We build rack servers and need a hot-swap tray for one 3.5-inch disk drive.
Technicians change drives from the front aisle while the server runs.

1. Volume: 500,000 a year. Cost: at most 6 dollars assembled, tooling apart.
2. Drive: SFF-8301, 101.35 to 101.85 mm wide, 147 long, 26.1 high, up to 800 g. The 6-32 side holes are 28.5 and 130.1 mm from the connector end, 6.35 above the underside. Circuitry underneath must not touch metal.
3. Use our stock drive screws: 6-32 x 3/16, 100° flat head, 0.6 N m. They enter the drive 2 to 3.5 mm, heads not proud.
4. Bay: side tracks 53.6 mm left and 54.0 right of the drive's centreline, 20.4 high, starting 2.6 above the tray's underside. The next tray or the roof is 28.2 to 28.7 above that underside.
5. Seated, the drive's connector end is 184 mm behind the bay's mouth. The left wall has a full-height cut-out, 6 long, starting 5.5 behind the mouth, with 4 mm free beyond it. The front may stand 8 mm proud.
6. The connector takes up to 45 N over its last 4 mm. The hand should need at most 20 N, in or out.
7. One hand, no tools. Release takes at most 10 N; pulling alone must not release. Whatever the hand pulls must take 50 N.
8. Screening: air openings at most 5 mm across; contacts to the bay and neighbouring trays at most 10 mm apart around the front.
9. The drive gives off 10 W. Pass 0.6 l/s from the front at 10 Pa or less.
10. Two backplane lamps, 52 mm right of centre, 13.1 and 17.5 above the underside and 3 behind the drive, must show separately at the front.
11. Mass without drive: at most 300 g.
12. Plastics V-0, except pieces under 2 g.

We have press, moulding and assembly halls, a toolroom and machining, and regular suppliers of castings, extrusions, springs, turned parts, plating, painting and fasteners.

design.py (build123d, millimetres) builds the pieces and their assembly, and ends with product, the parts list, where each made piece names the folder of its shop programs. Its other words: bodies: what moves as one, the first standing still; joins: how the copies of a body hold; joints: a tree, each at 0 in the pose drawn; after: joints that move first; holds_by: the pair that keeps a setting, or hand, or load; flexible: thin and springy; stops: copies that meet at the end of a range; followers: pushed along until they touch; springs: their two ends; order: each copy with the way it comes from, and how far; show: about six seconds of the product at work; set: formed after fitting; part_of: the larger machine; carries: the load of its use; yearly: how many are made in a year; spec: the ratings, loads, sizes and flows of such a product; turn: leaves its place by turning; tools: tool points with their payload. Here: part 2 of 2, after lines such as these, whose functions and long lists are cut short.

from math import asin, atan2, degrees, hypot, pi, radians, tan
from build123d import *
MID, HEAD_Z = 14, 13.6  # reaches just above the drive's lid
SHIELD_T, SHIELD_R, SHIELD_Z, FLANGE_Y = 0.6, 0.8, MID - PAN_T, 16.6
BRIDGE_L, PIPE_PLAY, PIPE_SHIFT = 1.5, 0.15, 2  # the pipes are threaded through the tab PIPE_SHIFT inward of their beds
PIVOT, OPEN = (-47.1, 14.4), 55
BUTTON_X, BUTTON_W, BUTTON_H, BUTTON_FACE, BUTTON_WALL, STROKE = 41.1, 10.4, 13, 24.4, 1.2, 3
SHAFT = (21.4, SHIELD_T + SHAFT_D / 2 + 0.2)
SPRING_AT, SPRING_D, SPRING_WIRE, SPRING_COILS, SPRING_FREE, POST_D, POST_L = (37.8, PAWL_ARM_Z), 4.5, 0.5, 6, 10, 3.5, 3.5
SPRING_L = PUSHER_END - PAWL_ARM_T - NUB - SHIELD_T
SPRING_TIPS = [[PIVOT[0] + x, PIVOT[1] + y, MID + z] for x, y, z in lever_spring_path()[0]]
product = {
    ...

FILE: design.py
    "followers": [{"joint": "pawl", "between": ["Pawl-1", "Button-1", "Lever-1"], "toward": -1}],
    "springs": [
        {"copy": "Button spring-1", "from": ["frame", [SPRING_AT[0], SHIELD_T, MID + SPRING_AT[1]]], "to": ["pawl", [SPRING_AT[0], SHIELD_T + SPRING_L, MID + SPRING_AT[1]]]},
        {"copy": "Lever spring-1", "from": ["frame", SPRING_TIPS[0]], "to": ["lever", SPRING_TIPS[1]]},
    ],

    "order": [
        {"put": ["Pan-1"]},
        {"put": ["Shield-1"], "from": [0, 0, 1], "travel": 20},
        {"put": ["Film-1"], "from": [0, 0, 1], "travel": 30},
        {"put": ["Finger strip-1"], "from": [0, 0, 1], "travel": 10},  # hooked into the honeycomb first, then pressed flat until it drops into the eyes
        {"group": "left", "steps": [{"put": ["Left rail-1"]}, {"put": ["Rail spring-1"], "from": [1, 0, 0], "travel": 30}]},
        {"put": ["@left"], "from": [-1, 0, 0], "travel": 30},
        {"group": "right", "steps": [{"put": ["Right rail-1"]}, {"put": ["Light pipes-1"], "path": [[-PIPE_SHIFT, 0, 0], [0, -30, 0], [-30, 0, 0]]},
                                     {"put": ["Rail spring-2"], "from": [-1, 0, 0], "travel": 30}]},
        {"put": ["@right"], "from": [1, 0, 0], "travel": 30},
        {"put": ["Side contact-1", "Side contact-2"], "from": [0, 1, 0], "travel": 30},
        {"put": ["Rivet-1", "Rivet-2", "Rivet-3", "Rivet-4"], "path": [[0, -10, 0], [0, 0, 30]]},
        {"group": "head", "steps": [
            {"put": ["Bezel-1"]},
            {"put": ["Lever spring-1"], "from": [0, 1, 0], "travel": 25},
            {"put": ["Lever-1"], "from": [0, 1, 0], "travel": 20},  # winds up its spring as it goes on
            {"put": ["Pin-1"], "from": [0, 0, 1], "travel": 30},
            {"put": ["Button-1"], "from": [0, 1, 0], "travel": 20},
            {"put": ["Pawl-1"], "turn": {"at": [*SHAFT, MID], "axis": [0, 0, -1], "angle": 7}, "from": [0, -1, 0], "travel": 20},
            {"put": ["Button spring-1"], "from": [0, -1, 0], "travel": 12}]},
        {"put": ["@head"], "from": [0, 1, 0], "travel": 30},
        {"put": ["Screw-1", "Screw-2"], "path": [[0, -12, 0], [0, 0, 30]]},
    ],
    "show": [
        {"move": {"button": STROKE}, "seconds": 0.8},
        {"move": {"lever": 20}, "seconds": 0.5},
        {"move": {"button": 0}, "seconds": 0.5},
        {"move": {"lever": OPEN}, "seconds": 1.5},
        {"move": {"lever": 6}, "seconds": 1.5},
        {"move": {"lever": 0}, "seconds": 1.2},
    ],
    "carries": [{"on": ["Pan-1"], "newtons": 8}],  # the drive lies on the film on the pan's floor
    "spec": {
        "size": [193, 112, 29], "grams": 265, "watts": 10,  # the watts are the drive's
        "mates": [["Pan-1", "drive 3.5 bay"]],
        "swap": {"pull": [0, 1, 0], "grip": "Lever-1", "release": "button", "tools": False},
        "air": {"in": [0, 1, 0], "watts": 10, "rise": 15},
        "work": [{"drive": "button", "by": "finger", "out": "pawl", "travel": 8.7}],
        "loads": [{"on": "Lever-1", "newtons": 45, "way": [0, -1, 0], "at": [PIVOT[0] - 7.5, PIVOT[1] - 1, MID + HEAD_Z - 1]}],  # the connector's push, which both hooks share
    },
}
